**Servo motor for a robot-arm axis**

**Who and why**
- Our customers build industrial robots. They want one ready-to-bolt axis drive: an AC servo motor with holding brake, absolute encoder and drive gear.

**What it must do**
- 3.1 kW at 3,000 rpm: 9.9 N m continuous, 30 N m for 3 s.
- Run on the customer's 200 V three-phase amplifier: 17 A continuous, 60 A peak.
- Take 970 N across the gear.
- Hold 12 N m with the power off. Release on 24 V ±10%, at most 1.5 A.
- Know its angle and turn count at switch-on: steps of 0.02° or finer, error within 2 arc minutes.
- Turn smoothly at creep speed.

**What it fits**
- Mounting face: 130 mm square, 110 h7 pilot, four M8 bolts on a 145 mm circle, fitted from the motor side with a straight key. The pilot bore is 13 mm deep.
- Gear: 48 teeth, 18 diametral pitch, 20°, unshifted, filling the space 34 to 41 mm ahead of the mounting face.
- Power plug: the common 21 x 21 mm insert with three phases, earth and the 24 V pair.
- Encoder harness: 5 V, 3.6 V backup, RS-485.

**Size and mass**
- At most 270 mm behind the mounting face and 65 mm ahead of it, cables excepted.
- At most 145 mm above the shaft axis, including anything that moves when the plug is released.
- At most 13.5 kg.

**Surroundings**
- Air up to 40 °C; IP54.
- The gear runs in an oil-filled case. No oil may pass into the motor or out of the joint.
- The motor must come out of the case without levers.

**Volume and cost**
- 3,000 a year.
- Mid-priced: cost matters, but a stopped robot costs the customer more.

---

**Torque inside 270 mm**

I start at the gear. Its pitch circle is 48 x 25.4 / 18 = 67.73 mm, so 30 N m makes 886 N at the teeth and 943 N along the line of action. The 970 N in the brief covers that.

Brake and encoder take a good part of the length, so the active part must be short. I choose a permanent-magnet motor with a 72 mm stack and a rotor 64 mm over its magnets. The shear on that rotor is 30 / (2π x 0.032² x 0.072) = 65 kPa at peak and 21 kPa at the rating, which a motor without a fan can carry. A slimmer 50 mm rotor would have less inertia, but at the same shear it needs 72 x (64/50)² = 118 mm. The motor would then be 289 mm long instead of 243, and the limit is 270.

Twelve teeth with one coil each keep the end turns short. With eight poles, cogging repeats every 15°, so I split the magnets into two rows 7.5° apart. Each phase has four coils in parallel, of 84 turns of 0.75 mm wire and 0.63 ohm each. At 15.5 A a phase loses 15.5² x 0.63 / 4 = 38 W cold, so all three lose 113 W, and about 170 W hot. I estimate 10.2 N m at 15.5 A and 30 N m at 52 A. The coils join on a ring-shaped board behind the stator.

**A body that leaves the bolts free**

The M8 bolts sit 51.3 mm from the axis both ways. A square body 124 mm across would cover their heads. A plain 124 mm tube clears them by 4 mm, but has no metal for the screws that join the housing, which sit on a 128 mm circle. So the body is a tube with four flat ribs: the screws go in the ribs and the corners stay open.

This section is constant over 106 mm, so the frame is a sawn length of 6063 extrusion, bored for the stator. The rear bracket, encoder base, housing and lid are die-cast A380, because their hollows and bosses would waste metal and time if milled 3,000 times a year. The flange is gravity die-cast A356, turned from both sides.

The frame is shrunk over the stator with 0.2 mm. At 105 °C the aluminium outgrows the steel by about 11e-6 x 112 x 85 = 0.10 mm, so about half the nominal grip remains.

**Shaft, bearings and gear**

The gear's middle is 47.5 mm ahead of the front bearing's centre, and the bearings are 154.5 mm apart. At 970 N the front one carries 970 x (1 + 47.5 / 154.5) = 1,270 N and the rear one 300 N. A 6206 and a 6205, sealed and greased for life, take this easily: (19.5 / 1.27)³ gives the 6206 3,600 million turns, or 20,000 h at 3,000 rpm.

A bearing ring set straight into aluminium would lose about 0.05 mm of fit when hot and start to creep. Each ring therefore sits in a pressed-in steel sleeve, bored to size after pressing. The front ring is clamped by the pilot plate. The rear one floats against two nested wave washers (2 x 42 N/mm x 2.4 mm = 200 N), with 1 mm free ahead of it.

I could cut the gear on the shaft, but then the front bearing and oil seal couldn't pass over the nose. So the gear is separate, on a 1:10 taper with a key and an M12 centre screw. The screw is tightened to 30 N m only. That gives 30 / (0.2 x 0.012) = 12.5 kN, and by my estimate the taper then holds well over twice the peak torque. More would overload the hub, which has only about 4 mm of wall over its keyway.

The gear is 16MnCr5, case-hardened. Root stress is 886 / (7 x 1.411) x 4.1 = 370 MPa. We have no 18-pitch hob, so the gaps are finished with an end mill and have a full-radius root. A shop with the hob can cut the same flanks.

**Brake behind the rotor, away from the oil**

In front, the brake would sit beside the oil seal, and one leak would ruin its friction. I put it behind the winding. Six springs of 17.4 N/mm, pressed in by 5.8 mm, give 605 N. Two faces at 38.5 mm mean radius hold 605 x 2 x 0.0385 x 0.4 = 18.6 N m, and 13.0 N m if friction falls to 0.28. A single face would need twice the spring force, 1,200 N, while I estimate the coil's pull at 940 N when hot and on low voltage.

The gap is 0.2 mm. Spacers and disc are held to 0.02 and the armature to 0.01, so it is between 0.15 and 0.25 when new, without adjustment.

**Encoder on its own bearings**

The cheap way is a disc on the motor shaft and a reading head on the housing. But 0.01 mm of shaft wander at the 20 mm track is 1.7 arc minutes. Centring the disc to 5 µm costs another 0.9, and the sum breaks the limit of 2. So disc, head and board form a closed unit with two small bearings, which rides on the shaft's stub. A thin steel leaf on two posts stops it turning, lets it follow the shaft, and slows the heat from the base. The 15-bit disc gives steps of 0.011°. A magnet on the spindle counts turns on the backup battery.

**Oil, dust and cables**

An O-ring of 3 mm cord in a 2.4 mm space seals the pilot with 20% squeeze. A fluororubber lip seal runs on the shaft at 4.7 m/s, which needs 55 HRC; the C45 there must still be hardened. The housing joints have liquid gasket, and the covers have cut rubber gaskets. O-ring and gaskets must become FKM, as their NBR bears only 100 °C. Screws in two M6 jacking holes push the motor out of the case.

Power enters through a bought angled connector on a milled block. The phase and brake leads drop through a slot in the frame and pass behind the star-point board. The block stands on bare metal, and the earth lead has its own screwed pad. The encoder cable is clamped by a bar inside the housing, so a pull never reaches the board.

**Building it up**

The motor is built on its shaft: cores, magnets and brake hub, then flange with front bearing, then pilot plate. The wound stator in its frame is lowered over the rotor on guide bars. The rear bracket, with the brake held open by 24 V, slides on while the shaft is rocked into the disc's teeth. Only then is the rear bearing pressed on, with the shaft's bare nose on the anvil, so that the force doesn't pass through the front bearing's balls. Connector, encoder and gear follow. To change the encoder, one takes off lid and housing, and stores the angle to the poles again afterwards.

**Check against the brief**

- Power, torque and current: 9.9 N m x 314 rad/s = 3.1 kW. The estimated 15.5 A and 52 A are inside 17 and 60, and need an estimated 130 and 175 V at 3,000 rpm. Continuous torque at 40 °C and the 3 s peak are to be tested; I expect 150 °C in the winding, only 5 under the limit of its class F slot liners, which must become class H.
- Gear load: met, with 1,270 N on the front bearing, 370 MPa at the tooth roots, where case-hardened steel bears about 600 under reversing load, and 970 x 28 / (π x 24³ / 32) = 20 MPa of bending in the shaft where the taper ends, or 60 with a notch factor of 3, against about 250 for C45.
- Holding: 595 x 2 x 0.0385 x 0.28 = 12.8 N m with a worn disc and the lowest friction I allow for. That is above 12, but a weak set of springs could use up the margin, so it is to be tested. A slipping brake drops the arm, so every set of six springs is pressed to 15.3 mm, its length at the wear limit, before it goes in. Only a set that gives 570 to 620 N is used, and 570 N still hold 570 x 2 x 0.0385 x 0.28 = 12.3 N m. Heat may relax them by more than the 13 N this leaves, so they must be hot-set first. Release takes 1 A at 24 V and 1.1 A at 26.4 V, inside 1.5. At the wear limit of 0.3 mm I estimate 675 N of pull against 595 N of springs, or 620 N from the strongest set, which is thin and must be tested.
- Angle: steps met at 0.011°, and turns counted on the backup battery; error to be tested. Smoothness at creep speed: to be tested.
- Mounting face, gear and power plug: met, with a 110 h7 pilot 11 mm long, 9 mm holes on 145 mm, teeth 34 to 41 mm ahead and the 21 mm insert. The encoder plug's type is still to be asked of the customer.
- Size: met, with 242.7 mm behind the face to the lid's screw heads, 57.5 mm ahead to the centre screw, and 128 mm above the axis with the connector's latch at the top of its swing.
- Mass: about 12 kg by estimate, to be weighed.
- IP54 and oil-tightness: to be tested. The weakest place is under the connector block's rear edge, where only 1.5 mm of frame is left under the gasket beside the lead slot.
- Removal without levers: met, with 25 mm screws for the 11.5 mm flange and 11 mm pilot.
- Cost: not costed. Milling the gear's teeth is slower than hobbing.

Two more points stay open. There is no temperature sensor in the winding, and one must be added unless the customer agrees to protect it by the amplifier: the motor's data sheet tells the customer to limit the current to 15.5 A r.m.s. over the work cycle, with 52 A still free for 3 s. An arm held still can put twice the usual heat into one phase, so the test of continuous torque is also to be run with the shaft held where one phase carries the most current. That phase's power pin then carries 15.5 x √2 = 21.9 A, a little over the 21 A it bears for good on a frame at 100 °C, so its temperature is to be measured too. Twice the heat would also double the winding's 45 K over the frame, to some 195 °C. A held arm, and its test, therefore need a lower limit, at most 15.5 / √2 = 11 A, which the customer has yet to accept. And the encoder may come near 100 °C, while its plug is rated for 105, so the plug's temperature is to be measured in the same test.

design.py (build123d, millimetres) builds the pieces and their assembly, and ends with product, the parts list, where each made piece names the folder of its shop programs. Its other words: bodies: what moves as one, the first standing still; joins: how the copies of a body hold; joints: a tree, each at 0 in the pose drawn; after: joints that move first; holds_by: the pair that keeps a setting, or hand, or load; flexible: thin and springy; stops: copies that meet at the end of a range; springs: their two ends; cables: drawn only; order: each copy with the way it comes from, and how far; show: about six seconds of the product at work; stands: false if it is held, hung or bolted down; mounted: what a wall, door or bench holds; part_of: the larger machine; in_place: wound, tied or threaded where it sits; yearly: how many are made in a year; spec: the ratings, loads, sizes and flows of such a product; drives: what moves each axis; tolerances: datums, sizes and fits that matter, by piece. Part 1 of 3:

FILE: design.py
"""Robot-axis AC servo motor, 130 mm flange, 3.1 kW, with holding brake, absolute encoder and drive gear."""
import math

from build123d import *


# Pieces on the motor's axis are built about z, which points to the rear, with y up.
# A station (..._AT, ..._END) is a distance behind the mounting face.

# Threads: pitch, clearance hole, and the ISO 4762 head (diameter, socket)
PITCH = {3: 0.5, 4: 0.7, 5: 0.8, 6: 1.0, 12: 1.75}
CLEAR = {3: 3.4, 4: 4.5, 5: 5.5, 12: 13}
HEAD = {3: (5.5, 2.5), 4: (7, 3), 5: (8.5, 4), 12: (18, 10)}
DRILL_POINT = 140
LEAD_IN = 0.5
SKIM, CAST_RADIUS = 0.5, 0.6  # machining stock and inside corners of die castings
GASKET_T, GASKET_GAP = 1, 0.8  # free and clamped
WASHER_T, SPRING_WASHER_T = 0.8, 1.2

FLANGE, FLANGE_T, FLANGE_CORNER, FLANGE_DRAFT, FLANGE_STOCK = 130, 11.5, 14, 1.5, 1
AXIS_HEIGHT = FLANGE / 2
MOUNT_CIRCLE, MOUNT_HOLE = 145, 9
JACK_CIRCLE, JACK_ANGLE, JACK_THREAD = 150, 143, 6  # an M6 head clears the frame's rib by 1
SPIGOT_ID, SPIGOT_END = 104, 14.5
NECK_D, NECK_END, SHOULDER_D = 75, 20.5, 56  # front bearing housing
TIE_CIRCLE, TIE_ANGLE, TIE_SINK_D = 128, 30, 9.2
TIE_SINK, TIE_THREAD = 5.5, 13

# Pilot plate: carries the oil seal and clamps the front bearing
PILOT_D, PILOT_L, PILOT_CHAMFER, PILOT_HOLE = 110, 11, 1.2, 37
RELIEF_D, RELIEF_W = 105, 2
O_RING_ID, O_RING_CORD, O_RING_AT, GROOVE_D, GROOVE_W = 105, 3, -6.3, 105.2, 4
SEAL_OD, SEAL_W, SEAL_AT = 47, 7, -8.5
PILOT_SCREW_CIRCLE, PILOT_THREAD = 89, 6
PILOT_GAP = 0.3  # the plate stays off the flange, so that its screws pull on the bearing's outer ring

# Frame and rear bracket: a tube with four flat ribs
BODY, RIB, RIB_EDGE, RIB_ROOT = 124, 78, 2.5, 3
SEAM_AT, BODY_END, STEP_END = 117.5, 159, 165.5
EXTRUDED_BORE, WINDING_BORE = 109, 110.6
LIP_D, LIP_L = 118, 2.5
SLOT_W, SLOT_AT, SLOT_END, SLOT_CORNER = 22, 102.5, 114.5, 4.5  # way for the leads
STEP, STEP_D, STEP_WALL = 96, 122, 4
BRACKET_DRAFT, CORE_DRAFT = 0.75, 1.5
BRAKE_ROOM_D, BRACKET_FLOOR, RIB_WALL, TIE_BOSS_D, BRAKE_PAD_D = 114, 4, 4.5, 12.5, 105
TAIL_D, TAIL_END, TAIL_HOLE = 63, 174, 53  # rear bearing housing, open to the rear

# Bearings: bore, outside, width, inner ring's outside
FRONT_BEARING, FRONT_BEARING_AT = (30, 62, 16, 39.6), 2
REAR_BEARING, REAR_BEARING_AT = (25, 52, 15, 33.6), 157
ENCODER_BEARING = (15, 24, 5, 17.9)
# Steel sleeves keep the outer rings off the aluminium; their least interference lasts to 125 C
SLEEVE_FIT, RING_PLAY, SLEEVE_EDGE = 0.1, 0.01, 0.3
SLEEVE_STOCK = 0.4  # pressing closes a sleeve, so its seat is left this much smaller and is bored to size in its housing
TAIL_SWELL = 0.05  # the rear sleeve widens the bracket's spigot, which is turned smaller by as much
FRONT_SLEEVE_D, SLEEVE_COLLAR_D, SLEEVE_COLLAR_T = 67, 73, 2.5
REAR_SLEEVE_D, REAR_SLEEVE_AT, REAR_SLEEVE_END = 56, 154.7, 172.5
# Two nested wave washers of 42 N/mm each, pressed from 4.8 to 2.4: 200 N, and 140 N when tolerances and heat have opened the gap by 0.7
WAVE_OD, WAVE_ID, WAVE_T, WAVES, WAVE_FREE, WAVE_FITTED, WAVE_SINK = 51.6, 43.5, 0.6, 2, 4.8, 2.4, 0.15
WAVE_AT = REAR_BEARING_AT + REAR_BEARING[2]
WAVE_END = WAVE_AT + WAVE_FITTED + (WAVES - 1) * WAVE_T
# DIN 471 rings: thickness, groove diameter, groove width, back, lug
CLIP_30, CLIP_25 = (1.5, 28.6, 1.6, 3.5, 5), (1.2, 23.9, 1.3, 3, 4.4)

# Stator: 12 teeth with a coil each
SHEET, SHEETS, STACK_AT = 0.5, 144, 29
STACK = SHEET * SHEETS
STACK_END = STACK_AT + STACK
STATOR_D, STATOR_BORE, TEETH, TOOTH_W = 112, 66, 12, 9
# The frame is shrunk on at 170 C; at 110 C it still grips the smallest stack
STATOR_FIT = 0.2
SHRINK_FIT = 0.06  # the rotor's core on the shaft
EAR_W, EAR_H, EAR_PLAY = 6, 1.5, 0.4  # clocks the stack while the hot frame goes over it
HALF_SLOT = 180 / TEETH
SLOT_OPENING, TIP_END, TIP_ROOT, SLOT_FLOOR, SLOT_FILLET = 2.5, 34.2, 35.2, 50, 0.8
LINER_T, LINER_PLAY, LINER_LIP = 0.25, 0.05, 3.3  # the lips turn in under the tooth tips; resin fills the play
WEDGE_W, WEDGE_BLADE, WEDGE_PLAY = 7.4, 1.8, 0.05
CHEEK_T, CHEEK_D, CHEEK_PLAY = 2, 108, 0.1
LINER_L = STACK + 2 * CHEEK_T  # runs through both end insulators
FENCE_R, FENCE_T, FENCE_H = 50.9, 1.6, 9
HORN_R, HORN_W, HORN_H = 33.3, 13, 7
# A 2 mm needle winds the coils in layers, and leaves a lane between them. The copper fills 36 % of the punched slot and 52 % of a coil's side
COIL_IN, COIL_LAP, NEEDLE_LANE, END_TURN = 35.7, 0.35, 2.4, (4.5, 6)
WIRE_D, TURNS, PIN_R, PIN_PITCH, PIN_HOLE = 0.75, 84, 45, 6, 1.1
BOARD_T = 1.6
STAR_BOARD_D, STAR_BOARD_BORE, STAR_BOARD_AT = 104, 67, STACK_END + FENCE_H
PHASE_PADS, PHASE_HOLE = [(x, 38.5) for x in (-6.4, 0, 6.4)], 2.6

# Rotor: 8 poles in two rows, staggered against cogging
POLES, STAGGER = 8, 7.5
CORE_FLAT, CORE_BORE, NIB_H, CORE_HOLE, CORE_HOLE_CIRCLE = 27, 34, 0.8, 4, 44
CORE_KEY_W, CORE_KEY_FLOOR, CORE_KEY_PLAY = 5, 15.2, 0.05  # a tongue on each sheet runs in the shaft's keyway
MAGNET_W, MAGNET_T, MAGNET_EDGE, MAGNET_PLAY = 20, 5, 2, 0.3
ROTOR_D = 2 * (CORE_FLAT + MAGNET_T)
BALANCE_T, WRAP_T = 4, 0.4

# Shaft, with a 1:10 taper for the gear
TAPER_D, TAPER, TAPER_AT, TIP_AT = 24, 0.1, -9.5, -38.5
COLLAR_D, WAIST_D, NECK_SHAFT_D, STUB_D, STUB_AT, SHAFT_END = 38, 33, 20, 12, 180, 198
REAR_SEAT_END, STUB_FLAT, CENTRE_THREAD = 175, 0.5, 22
BEARING_FIT = 0.01
GEAR_KEY, GEAR_KEY_AT, GEAR_KEY_FLOOR = (5, 5, 18), -21, 8.4
BRAKE_KEY, BRAKE_KEY_AT, BRAKE_KEY_FLOOR = (6, 6, 14), 120.3, 11.5
KEY_CLEAR = 0.3

# Gear: ANSI B6.1 full-depth teeth of 18 diametral pitch, without profile shift
GEAR_DP, GEAR_TEETH, PRESSURE_ANGLE, BACKLASH, GEAR_EDGE = 18, 48, 20, 0.08, 0.5
MODULE = IN / GEAR_DP
GEAR_D = MODULE * (GEAR_TEETH + 2)
GEAR_AT, GEAR_W, GEAR_HUB_D, GEAR_HUB_END, GEAR_BOSS_D, GEAR_NOSE_AT = -41, 7, 36, -10.5, 32, -53.5
GEAR_RADIUS, GEAR_SINK_D, GEAR_SEAT_AT, LOCK_WASHER_T = 0.8, 19, -44, 1.5
CHIP_GROOVE_D, CHIP_GROOVE_AT, CHIP_GROOVE_W = 28, -39.5, 9

# Spring-applied brake
BRAKE_D, BRAKE_SEAT_AT, YOKE_L, YOKE_BORE, BRAKE_GAP = 108, 154.5, 20, 38, 0.2
BRAKE_CIRCLE, SPACER_D, SPACER_ANGLE, YOKE_THREAD = 97, 8, 30, 10.5
COIL_GROOVE, COIL_DEPTH = (60, 86), 14.5
CUP_T, CUP_PLAY, CUP_H, POTTING_T = 1.2, 0.15, 14, 1
LEAD_NOTCH_W, LEAD_NOTCH, LEAD_D, LEAD_BUSH_D, LEAD_BUSH_LIP = 6, 5, 1.6, 6, 1
BRAKE_TURN = -9  # puts the coil's leads beside the phase leads
SPRINGS, SPRING_D, SPRING_WIRE, SPRING_COILS, SPRING_FREE, SPRING_POCKET_D, SPRING_POCKET = 6, 7.5, 1.3, 7, 21, 8, 15
PLATE_T, ARMATURE_BORE, PLATE_BORE, GUIDE_PLAY = 4.8, 42, 66, 0.4
DISC_D, DISC_T, DISC_RELIEF, DISC_DRAFT = 87, 6, 0.5, 0.06
SPLINE_MODULE, SPLINE_TEETH, HUB_AT, HUB_L = 1.5, 32, 112.5, 16.5
HUB_NOSE_D, HUB_NOSE_L, DISC_MOUTH_D, DISC_MOUTH_L = 45, 1.2, 52.5, 0.8  # lead-ins over the whole depth of the teeth
YOKE_AT = BRAKE_SEAT_AT - YOKE_L
ARMATURE_AT = YOKE_AT - BRAKE_GAP - PLATE_T
DISC_AT = ARMATURE_AT - DISC_T
PLATE_AT = DISC_AT - PLATE_T
SPACER_L = YOKE_AT - DISC_AT  # sets the air gap
SPRING_FITTED = SPRING_POCKET + BRAKE_GAP

# Encoder base, housing and lid
BASE, BASE_L, BASE_DRAFT, BASE_D = 98, 12, 2.5, 122.5
BASE_FLOOR, BASE_WALL, BASE_ROOM_D, BASE_RIM_D, BASE_RIM_H = 4, 3, 86, 90.6, 3
CAP_D, CAP_H, CAP_T, CAP_HOLE, CAP_RECESS_D, BASE_SCREW_CIRCLE = 69.5, 14, 3, 21, 42, 78
CORNER_PITCH, GASKET_D, GASKET_BORE = 80, 124, 91
HOUSING_AT = STEP_END + BASE_L + GASKET_GAP
FOOT, FOOT_T, LUG_H, LUG_W, LUG_SWEEP_W = 97.5, 3.2, 5.5, 13, 28
GATE_PAD_W, GATE_PAD_H = 19, 1.2
CAN_D, LID_AT, CAN_DRAFT = 97, 233, 0.7
CAN_END = LID_AT - GASKET_GAP
LID_D, LID_T, LID_SCREW_R, LID_ANGLES = 97.5, 4.5, 39.5, (76, 104, 210, 330)
CAN_BORE, LID_DISH, LID_RIM_D, LID_BOSS_D, LID_BOSS_L, LID_THREAD = 90.2, 1.5, 86.6, 8.5, 14, 9
CABLE_D, CABLE_AT, BUSH_D, TIE_W = 6.5, 226, 8.5, 2.5
BUSH_WALL, BUSH_BARB, BUSH_GRIP = 3.9, 2.4, 0.3
LID_GASKET_BORE, LID_GASKET_EYE = 88, 9
# A bar squeezes the cable's sheath into a channel that is 1 less deep than the cable is thick
CLAMP_R, CLAMP_PITCH, CLAMP_SIZE, CLAMP_THREAD = 27, 15, (22, 8, 1.5), 7.5
BRIDGE_W, BRIDGE_L, BRIDGE_RIB, CHANNEL_W, CHANNEL_DEPTH = 27, 15, 5, 7, CABLE_D - 1
CLAMP_AT = CABLE_AT + CHANNEL_DEPTH / 2

# Encoder: a closed unit on two bearings of its own, which rides on the shaft; a leaf keeps it from turning and from the base's heat
POST_CIRCLE, POST_L, POST_ANGLE = 75, 8, 45
LEAF_T, LEAF_ARM_W, LEAF_ARM_L, LEAF_EYE, LEAF_SLIT, LEAF_ROOT, LEAF_BORE = 0.5, 1.2, 17, 7, 1.5, 4, 36
LEAF_AT = STEP_END + CAP_H + POST_L
ENCODER_AT = LEAF_AT + LEAF_T
ENCODER_L, ENCODER_D, ENCODER_ROOM_D, ENCODER_FLOOR, ENCODER_NECK_D, ENCODER_SHOULDER = 21, 57.5, 52, 2.5, 31, (22, 2)
ENCODER_SCREW_CIRCLE, ENCODER_BOSS_D, ENCODER_THREAD, DOWEL_D, DOWEL_L, DOWEL_DEPTH = 60, 7, 5.5, 2, 6, 4
BEARING_SPAN = 2 * ENCODER_BEARING[2] + ENCODER_SHOULDER[1]
ENCODER_BOARD_D, ENCODER_BOARD_AT, BOARD_HOLE = 68, ENCODER_AT + ENCODER_L, 3.2
CODE_D, CODE_BORE, CODE_T, CODE_AT, CODE_PLAY = 50, 18, 1.5, 202.5, 0.2
CARRIER_AT, CARRIER_FLANGE_D, CARRIER_FLANGE_T, CARRIER_L, CARRIER_DEPTH, SET_SCREW_AT = 181, 28, 1.5, 26, 19, 184
SET_COLLAR_D, SET_COLLAR_L, RACE_SHOULDER_D = 22, 6, 17.5
COUNT_MAGNET_D, COUNT_MAGNET_T, COUNT_POCKET = 6, 3, 2.5
HEAD_SIZE, TRACK_R, SOCKET_R, SOCKET_SIZE, PLUG_H = (10, 8, 4), 20, 13, (16, 7, 7), 9

# Connector block, and the angled housing for a 21 x 21 insert (size 3A: two M3 holes 30 apart)
BLOCK, BLOCK_H, BLOCK_AT, BLOCK_EDGE, BLOCK_SCREW_PITCH, BLOCK_SINK_D, BLOCK_SINK = 48, 17, 92, 0.6, 34, 6.2, 3.5
BLOCK_ROOM, BLOCK_ROOF, BLOCK_WINDOW, BLOCK_CORNER = (23, 42), 3.5, 19, 4.5
BLOCK_RAIL = 2  # two rails stand on the frame's bare metal: they earth the block and set the gasket's squeeze
EARTH_AT, EARTH_PAD, EARTH_SKIM, HOOD_THREAD = 76, (10, 21), 0.3, 7.5
HOOD_AT, HOOD, HOOD_FOOT, HOOD_FOOT_T, HOOD_EAR, HOOD_SCREW_PITCH = 98, 24, 27.5, 3.3, 20, 30
HOOD_AXIS, HOOD_MOUTH, HOOD_EDGE, INSERT, INSERT_OUT, INSERT_L, HOOD_SEAL_T = 14.7, 25.5, 3, 21, 6.8, 20, 2.3
STUD_AT, STUD_D, LATCH_T, LATCH_PLAY, LATCH_BRIDGE, LATCH_OPEN = 20.8, 5, 1, 0.4, 13.7, 84
LATCH_RANGE = (-7.5, 157)  # from the housing's top to the block; with the mating plug on, it locks after LATCH_OPEN
PHASE_PINS, EARTH_PIN, BRAKE_PINS = [(x, -4.6) for x in (-6.4, 0, 6.4)], (-5, 4.6), [(x, 4.6) for x in (3, 7)]
POWER_CONTACT, BRAKE_CONTACT, PIN_L, EARTH_PIN_L = (5.2, 4), (3.2, 1.6), 6.5, 8  # barrel and pin
SHROUD_WALL, SHROUD_DEPTH = 1.2, 9
INLINE_SIZE, INLINE_X, INLINE_AT, INLINE_BASE = (6, 4.5, 10), 6, 94.5, 71.5  # the brake's plug, under the connector
BLOCK_BASE = BODY / 2
HOOD_BASE = BLOCK_BASE + BLOCK_H + GASKET_GAP
PLUG_AT = (352, 72)


def polar(radius, angle):
    return radius * math.cos(math.radians(angle)), radius * math.sin(math.radians(angle))


def turned_by(point, angle):
    (c, s), (x, y) = polar(1, angle), point
    return x * c - y * s, x * s + y * c


def ring_of(circle, count, start=0):
    return [polar(circle / 2, start + 360 * k / count) for k in range(count)]


def with_brake(points):
    """Places on the brake, as they lie in the motor."""
    return [turned_by(p, BRAKE_TURN) for p in points]


def square_of(pitch):
    return [(x * pitch / 2, y * pitch / 2) for x, y in ((1, 1), (-1, 1), (-1, -1), (1, -1))]


MOUNT_HOLES = ring_of(MOUNT_CIRCLE, 4, 45)
JACK_HOLES = ring_of(JACK_CIRCLE, 2, JACK_ANGLE)
TIES = ring_of(TIE_CIRCLE, 4, TIE_ANGLE)
PORTS = TIES + ring_of(TIE_CIRCLE, 4, -TIE_ANGLE)
PILOT_SCREWS = ring_of(PILOT_SCREW_CIRCLE, 4)
SPACERS = ring_of(BRAKE_CIRCLE, 3, SPACER_ANGLE)
SPRING_SEATS = ring_of(BRAKE_CIRCLE, SPRINGS)
YOKE_SCREWS = ring_of(BRAKE_CIRCLE, 4, 45)
LEAD_WAY = (0, BRAKE_CIRCLE / 2)
BASE_SCREWS = ring_of(BASE_SCREW_CIRCLE, 4)
POSTS = ring_of(POST_CIRCLE, 2, POST_ANGLE)
LEAF_SCREWS = ring_of(ENCODER_SCREW_CIRCLE, 2, POST_ANGLE + 90)
BOARD_SCREWS = ring_of(ENCODER_SCREW_CIRCLE, 4, POST_ANGLE)
DOWELS = ring_of(ENCODER_SCREW_CIRCLE, 2)
CLAMP_SCREWS = [(s * CLAMP_PITCH / 2, CLAMP_R) for s in (-1, 1)]
CORNERS = square_of(CORNER_PITCH)
LID_SCREWS = [polar(LID_SCREW_R, a) for a in LID_ANGLES]
BLOCK_SCREWS = square_of(BLOCK_SCREW_PITCH)
HOOD_SCREWS = [(s * HOOD_SCREW_PITCH / 2, 0) for s in (-1, 1)]
TOOTH_ANGLES = [HALF_SLOT * (2 * k + 1) for k in range(TEETH)]
SLOT_ANGLES = [HALF_SLOT * 2 * k for k in range(TEETH)]
GAP_ANGLES = [360 * (k + 0.5) / GEAR_TEETH for k in range(GEAR_TEETH)]
COIL_PINS = [turned_by((PIN_R, s * PIN_PITCH / 2), a) for a in TOOTH_ANGLES for s in (-1, 1)]
UP = (Align.CENTER, Align.CENTER, Align.MIN)
DOWN = (Align.CENTER, Align.CENTER, Align.MAX)


def rounded(corners):
    """A face through (x, y, corner radius) points."""
    with BuildSketch() as shape:
        Polygon(*[c[:2] for c in corners], align=None)
        for radius in {c[2] for c in corners} - {0}:
            fillet(shape.vertices().filter_by(lambda v: any(r == radius and math.hypot(v.X - x, v.Y - y) < 1e-4 for x, y, r in corners)), radius)
    return shape.sketch


def section(points):
    """Half section of a turned shape, from (diameter, z) points."""
    return Plane.XZ * Face(Wire.make_polygon([(d / 2, z) for d, z in points]))


def cast_section(points):
    """Half section with radii, from (diameter, z, corner radius) points."""
    return Plane.XZ * rounded([(d / 2, z, r) for d, z, r in points])


def inside_corners(part):
    """The edges where two faces meet in a hollow."""
    sides, solid = {}, part.solid()
    for face in part.faces():
        for edge in face.edges():
            sides.setdefault(edge, []).append(face)

    def hollow(middle, faces):
        step = faces[0].normal_at(middle) - faces[-1].normal_at(middle)
        return step.length > 0.3 and solid.is_inside(middle + step * 0.05)

    return [edge for edge, faces in sides.items() if hollow(edge @ 0.5, faces)]


def from_front(points, z):
    """Places for holes that enter at z and run to the rear."""
    return [Location((x, y, z), (0, 180, 0)) for x, y in points]


def from_rear(points, z):
    return [Location((x, y, z)) for x, y in points]


def on_top(height, station):
    """A frame on top of the body: z up, y to the front."""
    return Location((0, height, station), (-90, 0, 0))


def drilled_depth(size, thread):
    return thread + 2.5 * PITCH[size]


def point_length(d):
    return d / 2 / math.tan(math.radians(DRILL_POINT / 2))


class TappedHole(BasePartObject):
    """A blind metric thread down -z, with its core hole and drill point."""

    def __init__(self, size, thread):
        core, depth = size - PITCH[size], drilled_depth(size, thread)
        outline = [(0, 0), (size, 0), (size, -thread), (core, -thread), (core, -depth), (0, -depth - point_length(core))]
        super().__init__(Solid.revolve(section(outline), 360, Axis.Z), mode=Mode.SUBTRACT)


def body_outline():
    """The body's section: a tube with four flat ribs, which leaves the corners free for the mounting bolts."""
    with BuildSketch() as outline:
        Circle(BODY / 2)
        Rectangle(BODY, RIB / 2, mode=Mode.SUBTRACT)
        Rectangle(RIB / 2, BODY, mode=Mode.SUBTRACT)
        Rectangle(BODY, RIB)
        Rectangle(RIB, BODY)
        fillet(outline.vertices().filter_by(lambda v: math.hypot(v.X, v.Y) > BODY / 2 + 1), RIB_EDGE)
        fillet(outline.vertices().filter_by(lambda v: abs(math.hypot(v.X, v.Y) - BODY / 2) < 0.01), RIB_ROOT)
    return outline.sketch


def clipped_square(side, diameter):
    with BuildSketch() as outline:
        Rectangle(side, side)
        Circle(diameter / 2, mode=Mode.INTERSECT)
    return outline.sketch


def gear_outline(module, teeth, thinner=0.0, tip=1.0, root=1.25):
    """Involute teeth, 20 degrees, with a tooth on +x."""
    pitch, alpha = module * teeth / 2, math.radians(20)
    base, outer, inner = pitch * math.cos(alpha), pitch + module * tip, pitch - module * root

    def half(r):
        roll = math.acos(min(base / r, 1))
        thick = module * math.pi / 2 - thinner
        return math.degrees(thick / (2 * pitch) + math.tan(alpha) - alpha - math.tan(roll) + roll)

    radii, step, edges = (inner, (inner + outer) / 2, outer), 360 / teeth, []
    for k in range(teeth):
        rise = [polar(r, k * step - half(r)) for r in radii]
        fall = [polar(r, k * step + half(r)) for r in radii[::-1]]
        arcs = rise, (rise[2], polar(outer, k * step), fall[0]), fall, (fall[2], polar(inner, (k + 0.5) * step), polar(inner, (k + 1) * step - half(inner)))
        edges += [Edge.make_three_point_arc(*arc) for arc in arcs]
    return Face(Wire(edges))


def tooth_gap():
    """One gap of the gear, about +x and open beyond the tips. Its flanks are involutes down to where a rack's tip reaches."""
    pitch, alpha = MODULE * GEAR_TEETH / 2, math.radians(PRESSURE_ANGLE)
    base = pitch * math.cos(alpha)
    start = (math.pi * MODULE / 2 + BACKLASH) / (2 * pitch) - math.tan(alpha) + alpha
    first, last = math.tan(alpha) - MODULE / math.sin(alpha) / base, math.tan(math.acos(base / (GEAR_D / 2 + 0.1)))
    rolls = [first + (last - first) * k / 3 for k in range(4)]
    points = [turned_by((base, -base * roll), math.degrees(start + roll)) for roll in rolls]
    with BuildSketch() as gap:
        with BuildLine():
            heading = Vector(polar(1, math.degrees(start + first)))
            TangentArc(points[0], (points[0][0], -points[0][1]), tangent=-heading)
            for ends in zip(points, points[1:]):
                flank = TangentArc(*ends, tangent=heading)
                mirror(flank, Plane.XZ)
                heading = flank % 1
            Line(points[-1], (points[-1][0], -points[-1][1]))
        make_face()
    return gap.sketch


def taper_d(station):
    return TAPER_D + TAPER * (station - TAPER_AT)


# ---- Housing


def flange_casting():
    back, slope = FLANGE_T + FLANGE_STOCK, 2 * math.tan(math.radians(3))
    rim, neck, stock = SPIGOT_END + FLANGE_STOCK, NECK_END + FLANGE_STOCK, 2 * FLANGE_STOCK
    with BuildPart() as casting:
        with BuildSketch(Plane.XY.offset(-FLANGE_STOCK)):
            RectangleRounded(FLANGE, FLANGE, FLANGE_CORNER)
        extrude(amount=back + FLANGE_STOCK, taper=FLANGE_DRAFT)
        revolve(section([(0, 0), (STATOR_D + stock + 1, 0), (STATOR_D + stock, rim), (NECK_D + slope * (neck - rim), rim), (NECK_D, neck), (0, neck)]), Axis.Z)
        well = [(NECK_D + slope * (neck - rim), rim, 0), (NECK_D + slope * (neck - FLANGE_T), FLANGE_T, 2), (SPIGOT_ID - slope * (rim - FLANGE_T), FLANGE_T, 2), (SPIGOT_ID, rim, 0)]
        revolve(cast_section(well), Axis.Z, mode=Mode.SUBTRACT)
        core = [(0, -FLANGE_STOCK), (FRONT_SLEEVE_D - stock, -FLANGE_STOCK), (FRONT_SLEEVE_D - stock - 1.5, neck), (0, neck)]
        revolve(section(core), Axis.Z, mode=Mode.SUBTRACT)
        fillet(inside_corners(casting.part), 1.6)
    return casting.part


COLLAR_SINK_D = SLEEVE_COLLAR_D + 0.4
FLANGE_SPIGOT = STATOR_D - 0.08


def make_front_flange():
    wide = 2 * FLANGE
    with BuildPart() as flange:
        add(flange_casting())
        bore = [(0, -2), (wide, -2), (wide, 0), (COLLAR_SINK_D, 0), (COLLAR_SINK_D, SLEEVE_COLLAR_T), (FRONT_SLEEVE_D + 2 * LEAD_IN, SLEEVE_COLLAR_T), (FRONT_SLEEVE_D, SLEEVE_COLLAR_T + LEAD_IN),
                (FRONT_SLEEVE_D, NECK_END), (NECK_D + 4, NECK_END), (NECK_D + 4, NECK_END + 2), (0, NECK_END + 2)]
        revolve(section(bore), Axis.Z, mode=Mode.SUBTRACT)
        back = [(wide, FLANGE_T), (FLANGE_SPIGOT, FLANGE_T), (FLANGE_SPIGOT, SPIGOT_END - LEAD_IN), (FLANGE_SPIGOT - 2 * LEAD_IN, SPIGOT_END), (SPIGOT_ID - 4, SPIGOT_END), (SPIGOT_ID - 4, NECK_END), (wide, NECK_END)]
        revolve(section(back), Axis.Z, mode=Mode.SUBTRACT)
        with Locations(*MOUNT_HOLES):
            Hole(MOUNT_HOLE / 2)
        with Locations(*JACK_HOLES):
            Hole(JACK_THREAD / 2)
        with Locations(*PILOT_SCREWS):
            Hole(CLEAR[4] / 2)
        with Locations(*from_front(TIES, 0)):
            CounterBoreHole(CLEAR[5] / 2, TIE_SINK_D / 2, TIE_SINK)
    return flange.part


FRONT_SLEEVE_OD, FRONT_SLEEVE_BORE = FRONT_SLEEVE_D + SLEEVE_FIT, FRONT_BEARING[1] + RING_PLAY
FRONT_SLEEVE_OUTSIDE = [(SLEEVE_COLLAR_D, 0), (SLEEVE_COLLAR_D, SLEEVE_COLLAR_T), (FRONT_SLEEVE_OD, SLEEVE_COLLAR_T), (FRONT_SLEEVE_OD, NECK_END - LEAD_IN), (FRONT_SLEEVE_OD - 2 * LEAD_IN, NECK_END)]
FRONT_SLEEVE_INSIDE = [(SHOULDER_D, NECK_END), (SHOULDER_D, FRONT_BEARING_AT + FRONT_BEARING[2]), (FRONT_SLEEVE_BORE, FRONT_BEARING_AT + FRONT_BEARING[2]), (FRONT_SLEEVE_BORE, LEAD_IN), (FRONT_SLEEVE_BORE + 2 * LEAD_IN, 0)]


def make_front_sleeve():
    """The pilot plate clamps the outer ring on its lip, and its collar passes that pull to the flange."""
    with BuildPart() as sleeve:
        revolve(section(FRONT_SLEEVE_OUTSIDE + FRONT_SLEEVE_INSIDE), Axis.Z)
    return sleeve.part


PILOT_OUTSIDE = [
    (PILOT_D - 2 * PILOT_CHAMFER, -PILOT_L), (PILOT_D - 0.02, PILOT_CHAMFER - PILOT_L),
    (PILOT_D - 0.02, O_RING_AT - GROOVE_W / 2), (GROOVE_D, O_RING_AT - GROOVE_W / 2), (GROOVE_D, O_RING_AT + GROOVE_W / 2), (PILOT_D - 0.02, O_RING_AT + GROOVE_W / 2),
    (PILOT_D - 0.02, -RELIEF_W), (RELIEF_D, -RELIEF_W), (RELIEF_D, -PILOT_GAP),
    (FRONT_BEARING[1] - 0.02, -PILOT_GAP), (FRONT_BEARING[1] - 0.02, FRONT_BEARING_AT - LEAD_IN), (FRONT_BEARING[1] - 0.02 - 2 * LEAD_IN, FRONT_BEARING_AT)]
PILOT_INSIDE = [
    (SHOULDER_D - 1, FRONT_BEARING_AT), (SHOULDER_D - 1, 0), (SEAL_OD + 0.8, 0), (SEAL_OD, -1.2), (SEAL_OD, SEAL_AT), (PILOT_HOLE, SEAL_AT),
    (PILOT_HOLE, 0.3 - PILOT_L), (PILOT_HOLE + 0.6, -PILOT_L)]


def make_pilot_plate():
    with BuildPart() as plate:
        revolve(section(PILOT_OUTSIDE + PILOT_INSIDE), Axis.Z)
        with Locations(*from_rear(PILOT_SCREWS, -PILOT_GAP)):
            TappedHole(4, PILOT_THREAD)
    return plate.part


FRAME_L = SEAM_AT - FLANGE_T
FRAME_LIP = LIP_D - 0.03
EAR_GROOVE = STATOR_D / 2 + EAR_H + EAR_PLAY
FRAME_TAPS = [(x, BLOCK_AT - y) for x, y in BLOCK_SCREWS]
EARTH_PAD_AT = EARTH_AT + (EARTH_PAD[1] - EARTH_PAD[0]) / 2


def make_frame():
    end, stop = FRAME_L + LIP_L, STACK_END - FLANGE_T
    with BuildPart() as frame:
        extrude(body_outline(), amount=end)
        bore = [(0, 0), (STATOR_D + 2 * LEAD_IN, 0), (STATOR_D, LEAD_IN), (STATOR_D, stop), (WINDING_BORE, stop), (WINDING_BORE, end), (0, end)]
        revolve(section(bore), Axis.Z, mode=Mode.SUBTRACT)
        lip = [(2 * BODY, FRAME_L), (FRAME_LIP, FRAME_L), (FRAME_LIP, end - LEAD_IN), (FRAME_LIP - 2 * LEAD_IN, end), (2 * BODY, end)]
        revolve(section(lip), Axis.Z, mode=Mode.SUBTRACT)
        Box(EAR_W + EAR_PLAY, EAR_GROOVE, end, align=(Align.CENTER, Align.MAX, Align.MIN), mode=Mode.SUBTRACT)
        with Locations(*PORTS):
            Hole((5 - PITCH[5]) / 2)
        with Locations(*from_front(TIES, 0), *from_rear(TIES, FRAME_L)):
            Cylinder(5 / 2, TIE_THREAD, align=DOWN, mode=Mode.SUBTRACT)
        top = Plane(on_top(BODY / 2, -FLANGE_T))
        with BuildSketch(top):
            with Locations((0, -(SLOT_AT + SLOT_END) / 2)):
                RectangleRounded(SLOT_W, SLOT_END - SLOT_AT, SLOT_CORNER)
            with Locations(*[(x, -z) for x, z in FRAME_TAPS]):
                Circle(3 / 2)
            with Locations((0, -EARTH_AT)):
                Circle(4 / 2)
        extrude(amount=-BODY / 4, mode=Mode.SUBTRACT)
        with BuildSketch(top):  # bright metal for the earth lug
            with Locations((0, -EARTH_PAD_AT)):
                RectangleRounded(*EARTH_PAD, SLOT_CORNER)
        extrude(amount=-EARTH_SKIM, mode=Mode.SUBTRACT)
    return frame.part


BRACKET_L, STEP_L, TAIL_L = BODY_END - SEAM_AT, STEP_END - SEAM_AT, TAIL_END - SEAM_AT
BRAKE_SEAT = BRAKE_SEAT_AT - SEAM_AT
SLEEVE_SEAT, BRACKET_TAIL = REAR_SLEEVE_END - SEAM_AT, TAIL_D - 0.03 - TAIL_SWELL


def brake_room():
    """The bracket's hollow; the ribs are cored out up to the screws' bosses."""
    depth = BRACKET_L - BRACKET_FLOOR + SKIM
    with BuildPart() as room:
        with BuildSketch(Plane.XY.offset(-SKIM)) as outline:
            Circle(BRAKE_ROOM_D / 2)
            Rectangle(BODY - 2 * RIB_WALL, RIB - 2 * RIB_WALL)
            Rectangle(RIB - 2 * RIB_WALL, BODY - 2 * RIB_WALL)
            fillet(outline.vertices(), 3)
        extrude(amount=depth, taper=CORE_DRAFT)
        with Locations(*from_rear(TIES, -SKIM)):
            Cone(TIE_BOSS_D / 2, TIE_BOSS_D / 2 + depth * math.tan(math.radians(CORE_DRAFT)), depth, align=UP, mode=Mode.SUBTRACT)
    return room.part


def bracket_casting():
    floor, room = BRACKET_L - BRACKET_FLOOR, brake_room()
    with BuildPart() as casting:
        extrude(Pos(0, 0, -SKIM) * body_outline(), amount=BRACKET_L + SKIM, taper=BRACKET_DRAFT)
        extrude(Pos(0, 0, BRACKET_L) * clipped_square(STEP, STEP_D), amount=STEP_L + SKIM - BRACKET_L, taper=2)
        fillet(inside_corners(casting.part), CAST_RADIUS)
        add(room, mode=Mode.SUBTRACT)
        with BuildSketch(Plane.XY.offset(STEP_L + SKIM)):
            add(clipped_square(STEP - 2 * STEP_WALL, STEP_D - 2 * STEP_WALL))
        extrude(amount=BRACKET_L - STEP_L - SKIM, taper=4, mode=Mode.SUBTRACT)
        with BuildSketch(Plane.XY.offset(BRACKET_L)):  # ribs that take the encoder base's screws
            with PolarLocations((TAIL_D + STEP - STEP_WALL) / 4 - 0.5, 4):
                Rectangle((STEP - STEP_WALL - TAIL_D) / 2 + 1, 8)
        extrude(amount=STEP_L + SKIM - BRACKET_L, taper=4)
        tail = [(0, BRAKE_SEAT - SKIM), (BRAKE_PAD_D, BRAKE_SEAT - SKIM), (BRAKE_PAD_D + 1, floor), (BRAKE_PAD_D + 1, BRACKET_L), (TAIL_D + 2, BRACKET_L), (TAIL_D + 2 * SKIM, TAIL_L), (0, TAIL_L)]
        revolve(section(tail), Axis.Z)
        core = [(0, BRAKE_SEAT - SKIM), (REAR_SLEEVE_D - 2 * SKIM, BRAKE_SEAT - SKIM), (TAIL_HOLE - 2 * SKIM, TAIL_L), (0, TAIL_L)]
        revolve(section(core), Axis.Z, mode=Mode.SUBTRACT)
        fillet(inside_corners(casting.part), CAST_RADIUS)
        with Locations(*from_rear(TIES, -SKIM)):  # cored for the frame's screws
            Cone(CLEAR[5] / 2 + 0.75, CLEAR[5] / 2, BRACKET_L + SKIM, align=UP, mode=Mode.SUBTRACT)
    return casting.part


def make_rear_bracket():
    with BuildPart() as bracket:
        add(bracket_casting())
        mouth = [(0, -1), (2 * BODY, -1), (2 * BODY, 0), (LIP_D + 2 * LEAD_IN, 0), (LIP_D, LEAD_IN), (LIP_D, LIP_L + 0.5), (BRAKE_PAD_D + 3, LIP_L + 0.5), (BRAKE_PAD_D + 3, BRAKE_SEAT),
                 (REAR_SLEEVE_D + 2 * LEAD_IN, BRAKE_SEAT), (REAR_SLEEVE_D, BRAKE_SEAT + LEAD_IN), (REAR_SLEEVE_D, SLEEVE_SEAT), (TAIL_HOLE, SLEEVE_SEAT), (TAIL_HOLE, TAIL_L), (0, TAIL_L)]
        revolve(section(mouth), Axis.Z, mode=Mode.SUBTRACT)
        tail = [(2 * BODY, STEP_L), (BRACKET_TAIL, STEP_L), (BRACKET_TAIL, TAIL_L - LEAD_IN), (BRACKET_TAIL - 2 * LEAD_IN, TAIL_L), (2 * BODY, TAIL_L)]
        revolve(section(tail), Axis.Z, mode=Mode.SUBTRACT)
        with Locations(*from_rear(TIES, BRACKET_L)):
            Cylinder(TIE_SINK_D / 2, TIE_SINK, align=DOWN, mode=Mode.SUBTRACT)
        with Locations(*with_brake(YOKE_SCREWS)):
            Hole(CLEAR[4] / 2)
        with Locations(*from_rear(BASE_SCREWS, STEP_L)):
            Hole(3 / 2)
    return bracket.part


REAR_SLEEVE_OD, REAR_SLEEVE_BORE, REAR_SLEEVE_L = REAR_SLEEVE_D + SLEEVE_FIT, REAR_BEARING[1] + RING_PLAY, REAR_SLEEVE_END - REAR_SLEEVE_AT
REAR_SLEEVE_OUTSIDE = [(REAR_SLEEVE_OD, 0), (REAR_SLEEVE_OD, REAR_SLEEVE_L - LEAD_IN), (REAR_SLEEVE_OD - 2 * LEAD_IN, REAR_SLEEVE_L)]
REAR_SLEEVE_INSIDE = [(REAR_SLEEVE_BORE + 2 * SLEEVE_EDGE, REAR_SLEEVE_L), (REAR_SLEEVE_BORE, REAR_SLEEVE_L - SLEEVE_EDGE), (REAR_SLEEVE_BORE, SLEEVE_EDGE), (REAR_SLEEVE_BORE + 2 * SLEEVE_EDGE, 0)]


def make_rear_sleeve():
    with BuildPart() as sleeve:
        revolve(section(REAR_SLEEVE_OUTSIDE + REAR_SLEEVE_INSIDE), Axis.Z)
    return sleeve.part


BASE_RIM = BASE_RIM_D - 0.06
POST_THREAD = 7.5
WAVE_SEAT, CAP_ROOF = WAVE_END - STEP_END, CAP_H - CAP_T  # the base is also the rear bearing's cap
BASE_BORE = [(TAIL_D, LEAD_IN), (TAIL_D, WAVE_SEAT), (CAP_RECESS_D, WAVE_SEAT), (CAP_RECESS_D, CAP_ROOF), (CAP_HOLE, CAP_ROOF)]


def base_pockets():
    """Where the base's corners are cored out from the front."""
    with BuildSketch(Plane.XY.offset(-SKIM)) as pockets:
        add(clipped_square(BASE - 2 * BASE_WALL - 1, BASE_D - 2 * BASE_WALL - 1))
        Circle(BASE_ROOM_D / 2 + BASE_WALL, mode=Mode.SUBTRACT)
        with Locations(*CORNERS):
            Circle(2 + BASE_WALL - 0.5, mode=Mode.SUBTRACT)
        fillet(pockets.vertices(), 1)
    return pockets.sketch


def base_casting():
    top = BASE_L + BASE_RIM_H
    with BuildPart() as casting:
        extrude(Pos(0, 0, -SKIM) * clipped_square(BASE, BASE_D), amount=BASE_L + 2 * SKIM, taper=BASE_DRAFT)
        revolve(section([(0, BASE_L), (BASE_RIM_D + 2 * SKIM + 0.3, BASE_L), (BASE_RIM_D + 2 * SKIM, top), (0, top)]), Axis.Z)
        room = [(0, top), (0, CAP_H + SKIM), (CAP_D, CAP_H + SKIM), (CAP_D + 1, BASE_FLOOR), (BASE_ROOM_D - 1, BASE_FLOOR), (BASE_ROOM_D, top)]
        revolve(section(room), Axis.Z, mode=Mode.SUBTRACT)
        with BuildSketch(Plane.XY.offset(BASE_FLOOR)):  # ribs under the encoder's posts
            with PolarLocations((CAP_D + BASE_ROOM_D) / 4, len(POSTS), POST_ANGLE):
                Rectangle((BASE_ROOM_D - CAP_D) / 2 + 3, 8)
        extrude(amount=CAP_H + SKIM - BASE_FLOOR, taper=3)
        core = [(0, -SKIM), (TAIL_D - 2 * SKIM, -SKIM), (TAIL_D - 2 * SKIM - 1, WAVE_SEAT - SKIM), (CAP_RECESS_D - 2 * SKIM, WAVE_SEAT - SKIM), (CAP_RECESS_D - 2 * SKIM - 0.4, CAP_ROOF - SKIM),
                (CAP_HOLE - 2 * SKIM, CAP_ROOF - SKIM), (CAP_HOLE - 2 * SKIM - 0.4, top), (0, top)]
        revolve(section(core), Axis.Z, mode=Mode.SUBTRACT)
        extrude(base_pockets(), amount=BASE_L + SKIM - BASE_WALL, taper=CORE_DRAFT, mode=Mode.SUBTRACT)
        fillet([edge for edge in inside_corners(casting.part) if (edge @ 0.5).Z < CAP_H], CAST_RADIUS)
        with Locations(*from_rear(CORNERS, -SKIM)):
            Cone(1.5, 1.25, BASE_L + 2 * SKIM, align=UP, mode=Mode.SUBTRACT)
    return casting.part


def make_encoder_base():
    top = BASE_L + BASE_RIM_H
    with BuildPart() as base:
        add(base_casting())
        bore = [(0, -1), (2 * BASE, -1), (2 * BASE, 0), (TAIL_D + 2 * LEAD_IN, 0), *BASE_BORE, (CAP_HOLE, CAP_H), (BASE_ROOM_D - 1.6, CAP_H), (BASE_ROOM_D - 1.6, top), (0, top)]
        revolve(section(bore), Axis.Z, mode=Mode.SUBTRACT)
        rim = [(2 * BASE, BASE_L), (BASE_RIM, BASE_L), (BASE_RIM, top - LEAD_IN), (BASE_RIM - 2 * LEAD_IN, top), (2 * BASE, top)]
        revolve(section(rim), Axis.Z, mode=Mode.SUBTRACT)
        with Locations(*CORNERS):
            Hole(4 / 2)
        with Locations(*BASE_SCREWS):
            Hole(CLEAR[3] / 2)
        with Locations(*from_rear(POSTS, CAP_H)):
            TappedHole(3, POST_THREAD)
    return base.part


def make_encoder_gasket():
    with BuildPart() as gasket:
        with BuildSketch():
            add(clipped_square(BASE, GASKET_D))
            Circle(GASKET_BORE / 2, mode=Mode.SUBTRACT)
            with Locations(*CORNERS):
                Circle(CLEAR[4] / 2, mode=Mode.SUBTRACT)
        extrude(amount=GASKET_T)
    return gasket.part


CAN_L = CAN_END - HOUSING_AT

def housing_casting():
    top, outer, inner = CAN_L + SKIM, 2 * math.tan(math.radians(CAN_DRAFT)), 2 * math.tan(math.radians(CORE_DRAFT - 0.2))
    with BuildPart() as casting:
        for angle in (45, -45):  # the foot sweeps up to a lug at each corner
            with BuildSketch(Plane.XZ.rotated((0, 0, angle))):
                with BuildLine() as half:
                    Polyline((0, -SKIM), (FOOT, -SKIM), (FOOT, FOOT_T), (LUG_SWEEP_W / 2, FOOT_T))
                    TangentArc((LUG_SWEEP_W / 2, FOOT_T), (LUG_W / 2, LUG_H), tangent=(-1, 0))
                    Line((LUG_W / 2, LUG_H), (0, LUG_H))
                    mirror(half.line, Plane.YZ)
                make_face()
            extrude(amount=FOOT, both=True)
        extrude(Pos(0, 0, -SKIM) * clipped_square(FOOT, BASE_D - 0.5), amount=LUG_H + 1, taper=2, mode=Mode.INTERSECT)
        with BuildSketch(Plane.XY.offset(-SKIM)):  # where the gate is trimmed off
            with Locations((-FOOT / 2, 0)):
                Rectangle(2 * GATE_PAD_H, GATE_PAD_W)
        extrude(amount=FOOT_T + SKIM, taper=2)
        revolve(section([(0, 0), (CAN_D, 0), (CAN_D - outer * top, top), (0, top)]), Axis.Z)
        revolve(section([(0, -SKIM), (CAN_BORE, -SKIM), (CAN_BORE - inner * top, top), (0, top)]), Axis.Z, mode=Mode.SUBTRACT)
        for angle in LID_ANGLES:
            with BuildSketch(Plane.XY.offset(top).rotated((0, 0, angle))):
                with Locations((LID_SCREW_R + 1.5, 0)):
                    SlotOverall(LID_BOSS_D + 3, LID_BOSS_D)
            extrude(amount=-LID_BOSS_L, taper=2)
        fillet([edge for edge in inside_corners(casting.part) if (edge @ 0.5).Z > FOOT_T + 0.1], CAST_RADIUS)
        with BuildSketch(Plane.XY.offset(top)):  # the cable clamp's bridge hangs on the two upper bosses
            with Locations((0, CLAMP_R)):
                SlotOverall(BRIDGE_W, CLAMP_SIZE[1])
            for x, y in LID_SCREWS[:2]:
                with Locations((x, CLAMP_R)):
                    Rectangle(BRIDGE_RIB, y - CLAMP_R, align=(Align.CENTER, Align.MIN))
        extrude(amount=-BRIDGE_L, taper=2)
    return casting.part


def make_encoder_housing():
    with BuildPart() as housing:
        add(housing_casting())
        mouth = [(0, -1), (2 * FOOT, -1), (2 * FOOT, 0), (BASE_RIM_D + 2 * LEAD_IN, 0), (BASE_RIM_D, LEAD_IN), (BASE_RIM_D, BASE_RIM_H), (0, BASE_RIM_H)]
        revolve(section(mouth), Axis.Z, mode=Mode.SUBTRACT)
        split(bisect_by=Plane.XY.offset(CAN_L), keep=Keep.BOTTOM)
        with Locations(*CORNERS):
            Hole(CLEAR[4] / 2)
        with Locations(*from_rear(LID_SCREWS, CAN_L)):
            TappedHole(4, LID_THREAD)
        with Locations(on_top(CAN_D / 2, CABLE_AT - HOUSING_AT)):
            Cylinder(BUSH_D / 2, 8, align=DOWN, mode=Mode.SUBTRACT)
        with Locations((0, CLAMP_R, CLAMP_AT - HOUSING_AT)):
            Box(BRIDGE_W + 2, CLAMP_SIZE[1] + 2, BRIDGE_L, align=UP, mode=Mode.SUBTRACT)
            Box(CHANNEL_W, CLAMP_SIZE[1] + 2, CHANNEL_DEPTH, align=DOWN, mode=Mode.SUBTRACT)
        with Locations(*from_rear(CLAMP_SCREWS, CLAMP_AT - HOUSING_AT)):
            TappedHole(3, CLAMP_THREAD)
    return housing.part


def make_cable_clamp():
    length, width, thickness = CLAMP_SIZE
    with BuildPart() as clamp:
        with BuildSketch():
            SlotOverall(length, width)
            with GridLocations(CLAMP_PITCH, 0, 2, 1):
                Circle(CLEAR[3] / 2, mode=Mode.SUBTRACT)
        extrude(amount=thickness)
    return clamp.part


def lid_gasket_window():
    """The gasket's opening; an eye goes round each screw."""
    with BuildSketch() as window:
        Circle(LID_GASKET_BORE / 2)
        for angle in LID_ANGLES:
            with PolarLocations(LID_SCREW_R + LID_GASKET_EYE / 2, 1, angle):
                SlotCenterToCenter(LID_GASKET_EYE, LID_GASKET_EYE, mode=Mode.SUBTRACT)
        fillet(window.vertices().filter_by(lambda v: math.hypot(v.X, v.Y) > LID_GASKET_BORE / 2 - 0.1 and v.X < LID_GASKET_BORE / 2 - 0.1), 1)
    return window.sketch


LID_GASKET_D = CAN_D - 1


def make_lid_gasket():
    window = lid_gasket_window()
    with BuildPart() as gasket:
        with BuildSketch():
            Circle(LID_GASKET_D / 2)
            add(window, mode=Mode.SUBTRACT)
            with Locations(*LID_SCREWS):
                Circle(CLEAR[4] / 2, mode=Mode.SUBTRACT)
        extrude(amount=GASKET_T)
    return gasket.part


def make_encoder_lid():
    with BuildPart() as lid:
        with BuildSketch():
            Circle(LID_D / 2)
        extrude(amount=LID_T, taper=3)
        fillet(lid.edges().sort_by(Axis.Z)[-1], 1)
        with BuildSketch():
            Circle(LID_SCREW_R - LID_BOSS_D / 2 - 0.5)
        extrude(amount=LID_DISH, taper=20, mode=Mode.SUBTRACT)
        for start, end in zip(LID_ANGLES[1:], LID_ANGLES[2:] + LID_ANGLES[:1]):  # the pilot, between the housing's bosses
            rib = section([(LID_RIM_D, 0), (LID_RIM_D - 0.8, -2.5), (LID_RIM_D - 4, -2.5), (LID_RIM_D - 4.8, 0)])
            revolve(Rot(0, 0, start + 10) * rib, Axis.Z, (end - start) % 360 - 20)
        fillet(inside_corners(lid.part), CAST_RADIUS)
        with Locations(*LID_SCREWS):
            Cone(CLEAR[4] / 2, CLEAR[4] / 2 + 0.2, LID_T, align=UP, mode=Mode.SUBTRACT)
    return lid.part


# ---- Stator


def tooth_side(u, lap=0.0):
    """A point on the flank of the tooth that bounds the slot on +x from below, u from the axis."""
    return turned_by((u, TOOTH_W / 2 + lap), -HALF_SLOT)


def flank_end(floor, lap=0.0):
    """How far out a tooth's flank meets the slot's floor."""
    c, s = polar(1, HALF_SLOT)
    return (floor - (TOOTH_W / 2 + lap) * s) / c


def under_tip(along, lap=0.0):
    """A point under the tip of that tooth, so far along from its flank."""
    root = Vector(tooth_side(TIP_ROOT))
    way = (Vector(TIP_END, -SLOT_OPENING / 2) - root).normalized()
    return tuple(root + way * along + Vector(way.Y, -way.X) * lap)[:2]


def both_sides(half):
    return half + [(x, -y, r) for x, y, r in half[::-1]]


TIP_FOLD = Vector(polar(1, 180 - HALF_SLOT)).get_angle(Vector(under_tip(1)) - Vector(under_tip(0)))  # from the flank to the tip's underside


def slot_wall(lip, lap):
    """Half a slot's wall, moved in by lap: from under the tooth's tip, along its flank, to the floor."""
    return [(*under_tip(lip, lap), 0), (*under_tip(lap * math.tan(math.radians(TIP_FOLD / 2)), lap), SLOT_FILLET - lap), (*tooth_side(flank_end(SLOT_FLOOR - lap, lap), lap), SLOT_FILLET - lap)]


def slot_punch():
    """One slot, along +x, as (x, y, corner radius)."""
    half = [(STATOR_BORE / 2 - 1.5, -SLOT_OPENING / 2, 0), (TIP_END, -SLOT_OPENING / 2, 0.3), (*tooth_side(TIP_ROOT), SLOT_FILLET), (*tooth_side(flank_end(SLOT_FLOOR)), SLOT_FILLET)]
    return both_sides(half)


def make_stator_lamination():
    slot = rounded(slot_punch())
    with BuildPart() as lamination:
        with BuildSketch():
            Circle((STATOR_D + STATOR_FIT) / 2)
            Rectangle(EAR_W, STATOR_D / 2 + EAR_H, align=(Align.CENTER, Align.MAX))
            Circle(STATOR_BORE / 2, mode=Mode.SUBTRACT)
            with PolarLocations(0, TEETH):
                add(slot, mode=Mode.SUBTRACT)
        extrude(amount=SHEET)
    return lamination.part


def make_slot_liner():
    film = rounded(both_sides(slot_wall(LINER_LIP, LINER_PLAY)) + both_sides(slot_wall(LINER_LIP, LINER_PLAY + LINER_T))[::-1])
    with BuildPart() as liner:
        extrude(film, amount=LINER_L, dir=(0, 0, 1))
    return liner.part


def wedge_outline():
    """The head lies on the liner's lips and shuts the slot; the blade stands in the needle's lane, between two phases."""
    lap, side, blade = LINER_PLAY + LINER_T + WEDGE_PLAY, WEDGE_W / 2, WEDGE_BLADE / 2
    (x0, y0), (x1, y1) = under_tip(0, lap), under_tip(LINER_LIP, lap)

    def back(y):
        return (COIL_IN - WEDGE_PLAY - y * math.sin(math.radians(HALF_SLOT))) / math.cos(math.radians(HALF_SLOT))

    return both_sides([(x1, y1, 0), (x0 + (x1 - x0) * (-side - y0) / (y1 - y0), -side, 0), (back(side), -side, 0), (back(blade), -blade, 0), (SLOT_FLOOR - lap, -blade, 0)])


def make_slot_wedge():
    outline = rounded(wedge_outline())
    with BuildPart() as wedge:
        extrude(outline, amount=LINER_L, dir=(0, 0, 1))
    return wedge.part


def make_end_insulator():
    wall = slot_wall(LINER_LIP, -CHEEK_PLAY)
    slot = rounded(both_sides([(HORN_R - 2, wall[0][1], 0), *wall]))
    root, beyond = (Vector(turned_by(p[:2], HALF_SLOT)) for p in wall[1::-1])
    tip = root + (beyond - root) * (HORN_W / 2 - root.Y) / (beyond.Y - root.Y)
    horn = rounded([(HORN_R, 0, 0)] + both_sides([(math.sqrt(HORN_R**2 - tip.Y**2), -tip.Y, 0), (tip.X, -tip.Y, 0), (root.X, -root.Y, 0)]))
    with BuildPart() as insulator:
        with BuildSketch():
            Circle(CHEEK_D / 2)
            Circle(HORN_R + 0.5, mode=Mode.SUBTRACT)
            with PolarLocations(0, TEETH):
                add(slot, mode=Mode.SUBTRACT)
        extrude(amount=CHEEK_T)
        fence = [(2 * FENCE_R, CHEEK_T), (2 * (FENCE_R + FENCE_T), CHEEK_T), (2 * (FENCE_R + FENCE_T) - 0.3, FENCE_H), (2 * FENCE_R + 0.3, FENCE_H)]
        revolve(section(fence), Axis.Z)
        with BuildSketch():  # horns, shaped like the tooth tips, keep the end turns off the rotor
            with PolarLocations(0, TEETH, HALF_SLOT):
                add(horn)
        extrude(amount=HORN_H, taper=1)
    return insulator.part


def make_stator_coil():
    """Wound round a tooth along +x, with both ends brought out to the star board; one solid for all its turns"""
    window, (c, s) = LINER_L, polar(1, HALF_SLOT)
    with BuildPart() as coil:
        for u, build in zip((COIL_IN, SLOT_FLOOR - COIL_LAP), END_TURN):
            with BuildSketch(Plane.YZ.offset(u)):
                RectangleRounded(2 * (u * s - NEEDLE_LANE / 2) / c, window + 2 * build, build)
        loft(ruled=True)
        for side in (-1, 1):  # the slots' floors
            split(bisect_by=Plane(polar(SLOT_FLOOR - COIL_LAP, side * HALF_SLOT), z_dir=(c, side * s, 0)), keep=Keep.BOTTOM)
        Box(3 * SLOT_FLOOR, TOOTH_W + 2 * COIL_LAP, window, mode=Mode.SUBTRACT)
        with Locations(*[(PIN_R, s * PIN_PITCH / 2, window / 2 + 1) for s in (-1, 1)]):
            Cylinder(WIRE_D / 2, FENCE_H - CHEEK_T + BOARD_T, align=UP)
    return coil.part


def make_star_board():
    with BuildPart() as board:
        with BuildSketch():
            Circle(STAR_BOARD_D / 2)
            Circle(STAR_BOARD_BORE / 2, mode=Mode.SUBTRACT)
            with Locations(*COIL_PINS):
                Circle(PIN_HOLE / 2, mode=Mode.SUBTRACT)
            with Locations(*PHASE_PADS):
                Circle(PHASE_HOLE / 2, mode=Mode.SUBTRACT)
        extrude(amount=BOARD_T)
    return board.part


# ---- Rotor

FRONT_SEAT, REAR_SEAT, HUB_SEAT = FRONT_BEARING[0] + BEARING_FIT, REAR_BEARING[0] + BEARING_FIT, FRONT_BEARING[0] - 0.03
CORE_SEAT, STUB = CORE_BORE + SHRINK_FIT, STUB_D - 0.02
COLLAR_AT, COLLAR_END, CORE_SEAT_END = FRONT_BEARING_AT + FRONT_BEARING[2], STACK_AT - BALANCE_T, STACK_END + BALANCE_T
CORE_KEYWAY_AT, CORE_KEYWAY_END = STACK_AT - 3, HUB_AT + 3
SHAFT_GROOVES = [(CLIP_30[1], FRONT_BEARING_AT - CLIP_30[2], CLIP_30[2]), (CLIP_30[1], HUB_AT + HUB_L, CLIP_30[2]), (CLIP_25[1], REAR_BEARING_AT + REAR_BEARING[2], CLIP_25[2])]
SHAFT_FRONT = [
    (taper_d(TIP_AT + LEAD_IN) - 2 * LEAD_IN, TIP_AT), (taper_d(TIP_AT + LEAD_IN), TIP_AT + LEAD_IN), (TAPER_D, TAPER_AT),
    (FRONT_SEAT - 1.5, TAPER_AT), (FRONT_SEAT, TAPER_AT + 2), (FRONT_SEAT, COLLAR_AT), (COLLAR_D, COLLAR_AT)]
SHAFT_REAR = [
    (COLLAR_D, COLLAR_END), (CORE_SEAT, COLLAR_END), (CORE_SEAT, CORE_SEAT_END), (WAIST_D, CORE_SEAT_END + 2), (WAIST_D, HUB_AT),
    (HUB_SEAT, HUB_AT), (HUB_SEAT, REAR_BEARING_AT - 0.3), (HUB_SEAT - 0.6, REAR_BEARING_AT), (REAR_SEAT, REAR_BEARING_AT), (REAR_SEAT, REAR_SEAT_END), (REAR_SEAT - 2 * LEAD_IN, REAR_SEAT_END + LEAD_IN),
    (NECK_SHAFT_D, REAR_SEAT_END + LEAD_IN), (NECK_SHAFT_D, STUB_AT), (STUB, STUB_AT), (STUB, SHAFT_END - LEAD_IN), (STUB - 2 * LEAD_IN, SHAFT_END)]


def make_shaft():
    with BuildPart() as shaft:
        revolve(section([(0, TIP_AT), *SHAFT_FRONT, *SHAFT_REAR, (0, SHAFT_END)]), Axis.Z)
        for d, start, width in SHAFT_GROOVES:
            revolve(section([(d, start), (COLLAR_D, start), (COLLAR_D, start + width), (d, start + width)]), Axis.Z, mode=Mode.SUBTRACT)
        for (width, _, length), station, floor in ((GEAR_KEY, GEAR_KEY_AT, GEAR_KEY_FLOOR), (BRAKE_KEY, BRAKE_KEY_AT, BRAKE_KEY_FLOOR)):
            with BuildSketch(Plane(on_top(floor, station))):
                SlotOverall(length, width, rotation=90)
            extrude(amount=COLLAR_D / 2, mode=Mode.SUBTRACT)
        with BuildSketch(Plane(on_top(CORE_KEY_FLOOR, (CORE_KEYWAY_AT + CORE_KEYWAY_END) / 2))):  # open to the rear, where the cores go on
            SlotOverall(CORE_KEYWAY_END - CORE_KEYWAY_AT, CORE_KEY_W, rotation=90)
        extrude(amount=COLLAR_D / 2, mode=Mode.SUBTRACT)
        with Locations(on_top(STUB_D / 2 - STUB_FLAT, SET_SCREW_AT)):  # flat for the encoder hub's set screw
            Box(STUB_D, 4, 2, align=UP, mode=Mode.SUBTRACT)
        with Locations(*from_front([(0, 0)], TIP_AT)):
            TappedHole(12, CENTRE_THREAD)
    return shaft.part


def row_angle(row):
    return STAGGER * (row - 0.5)
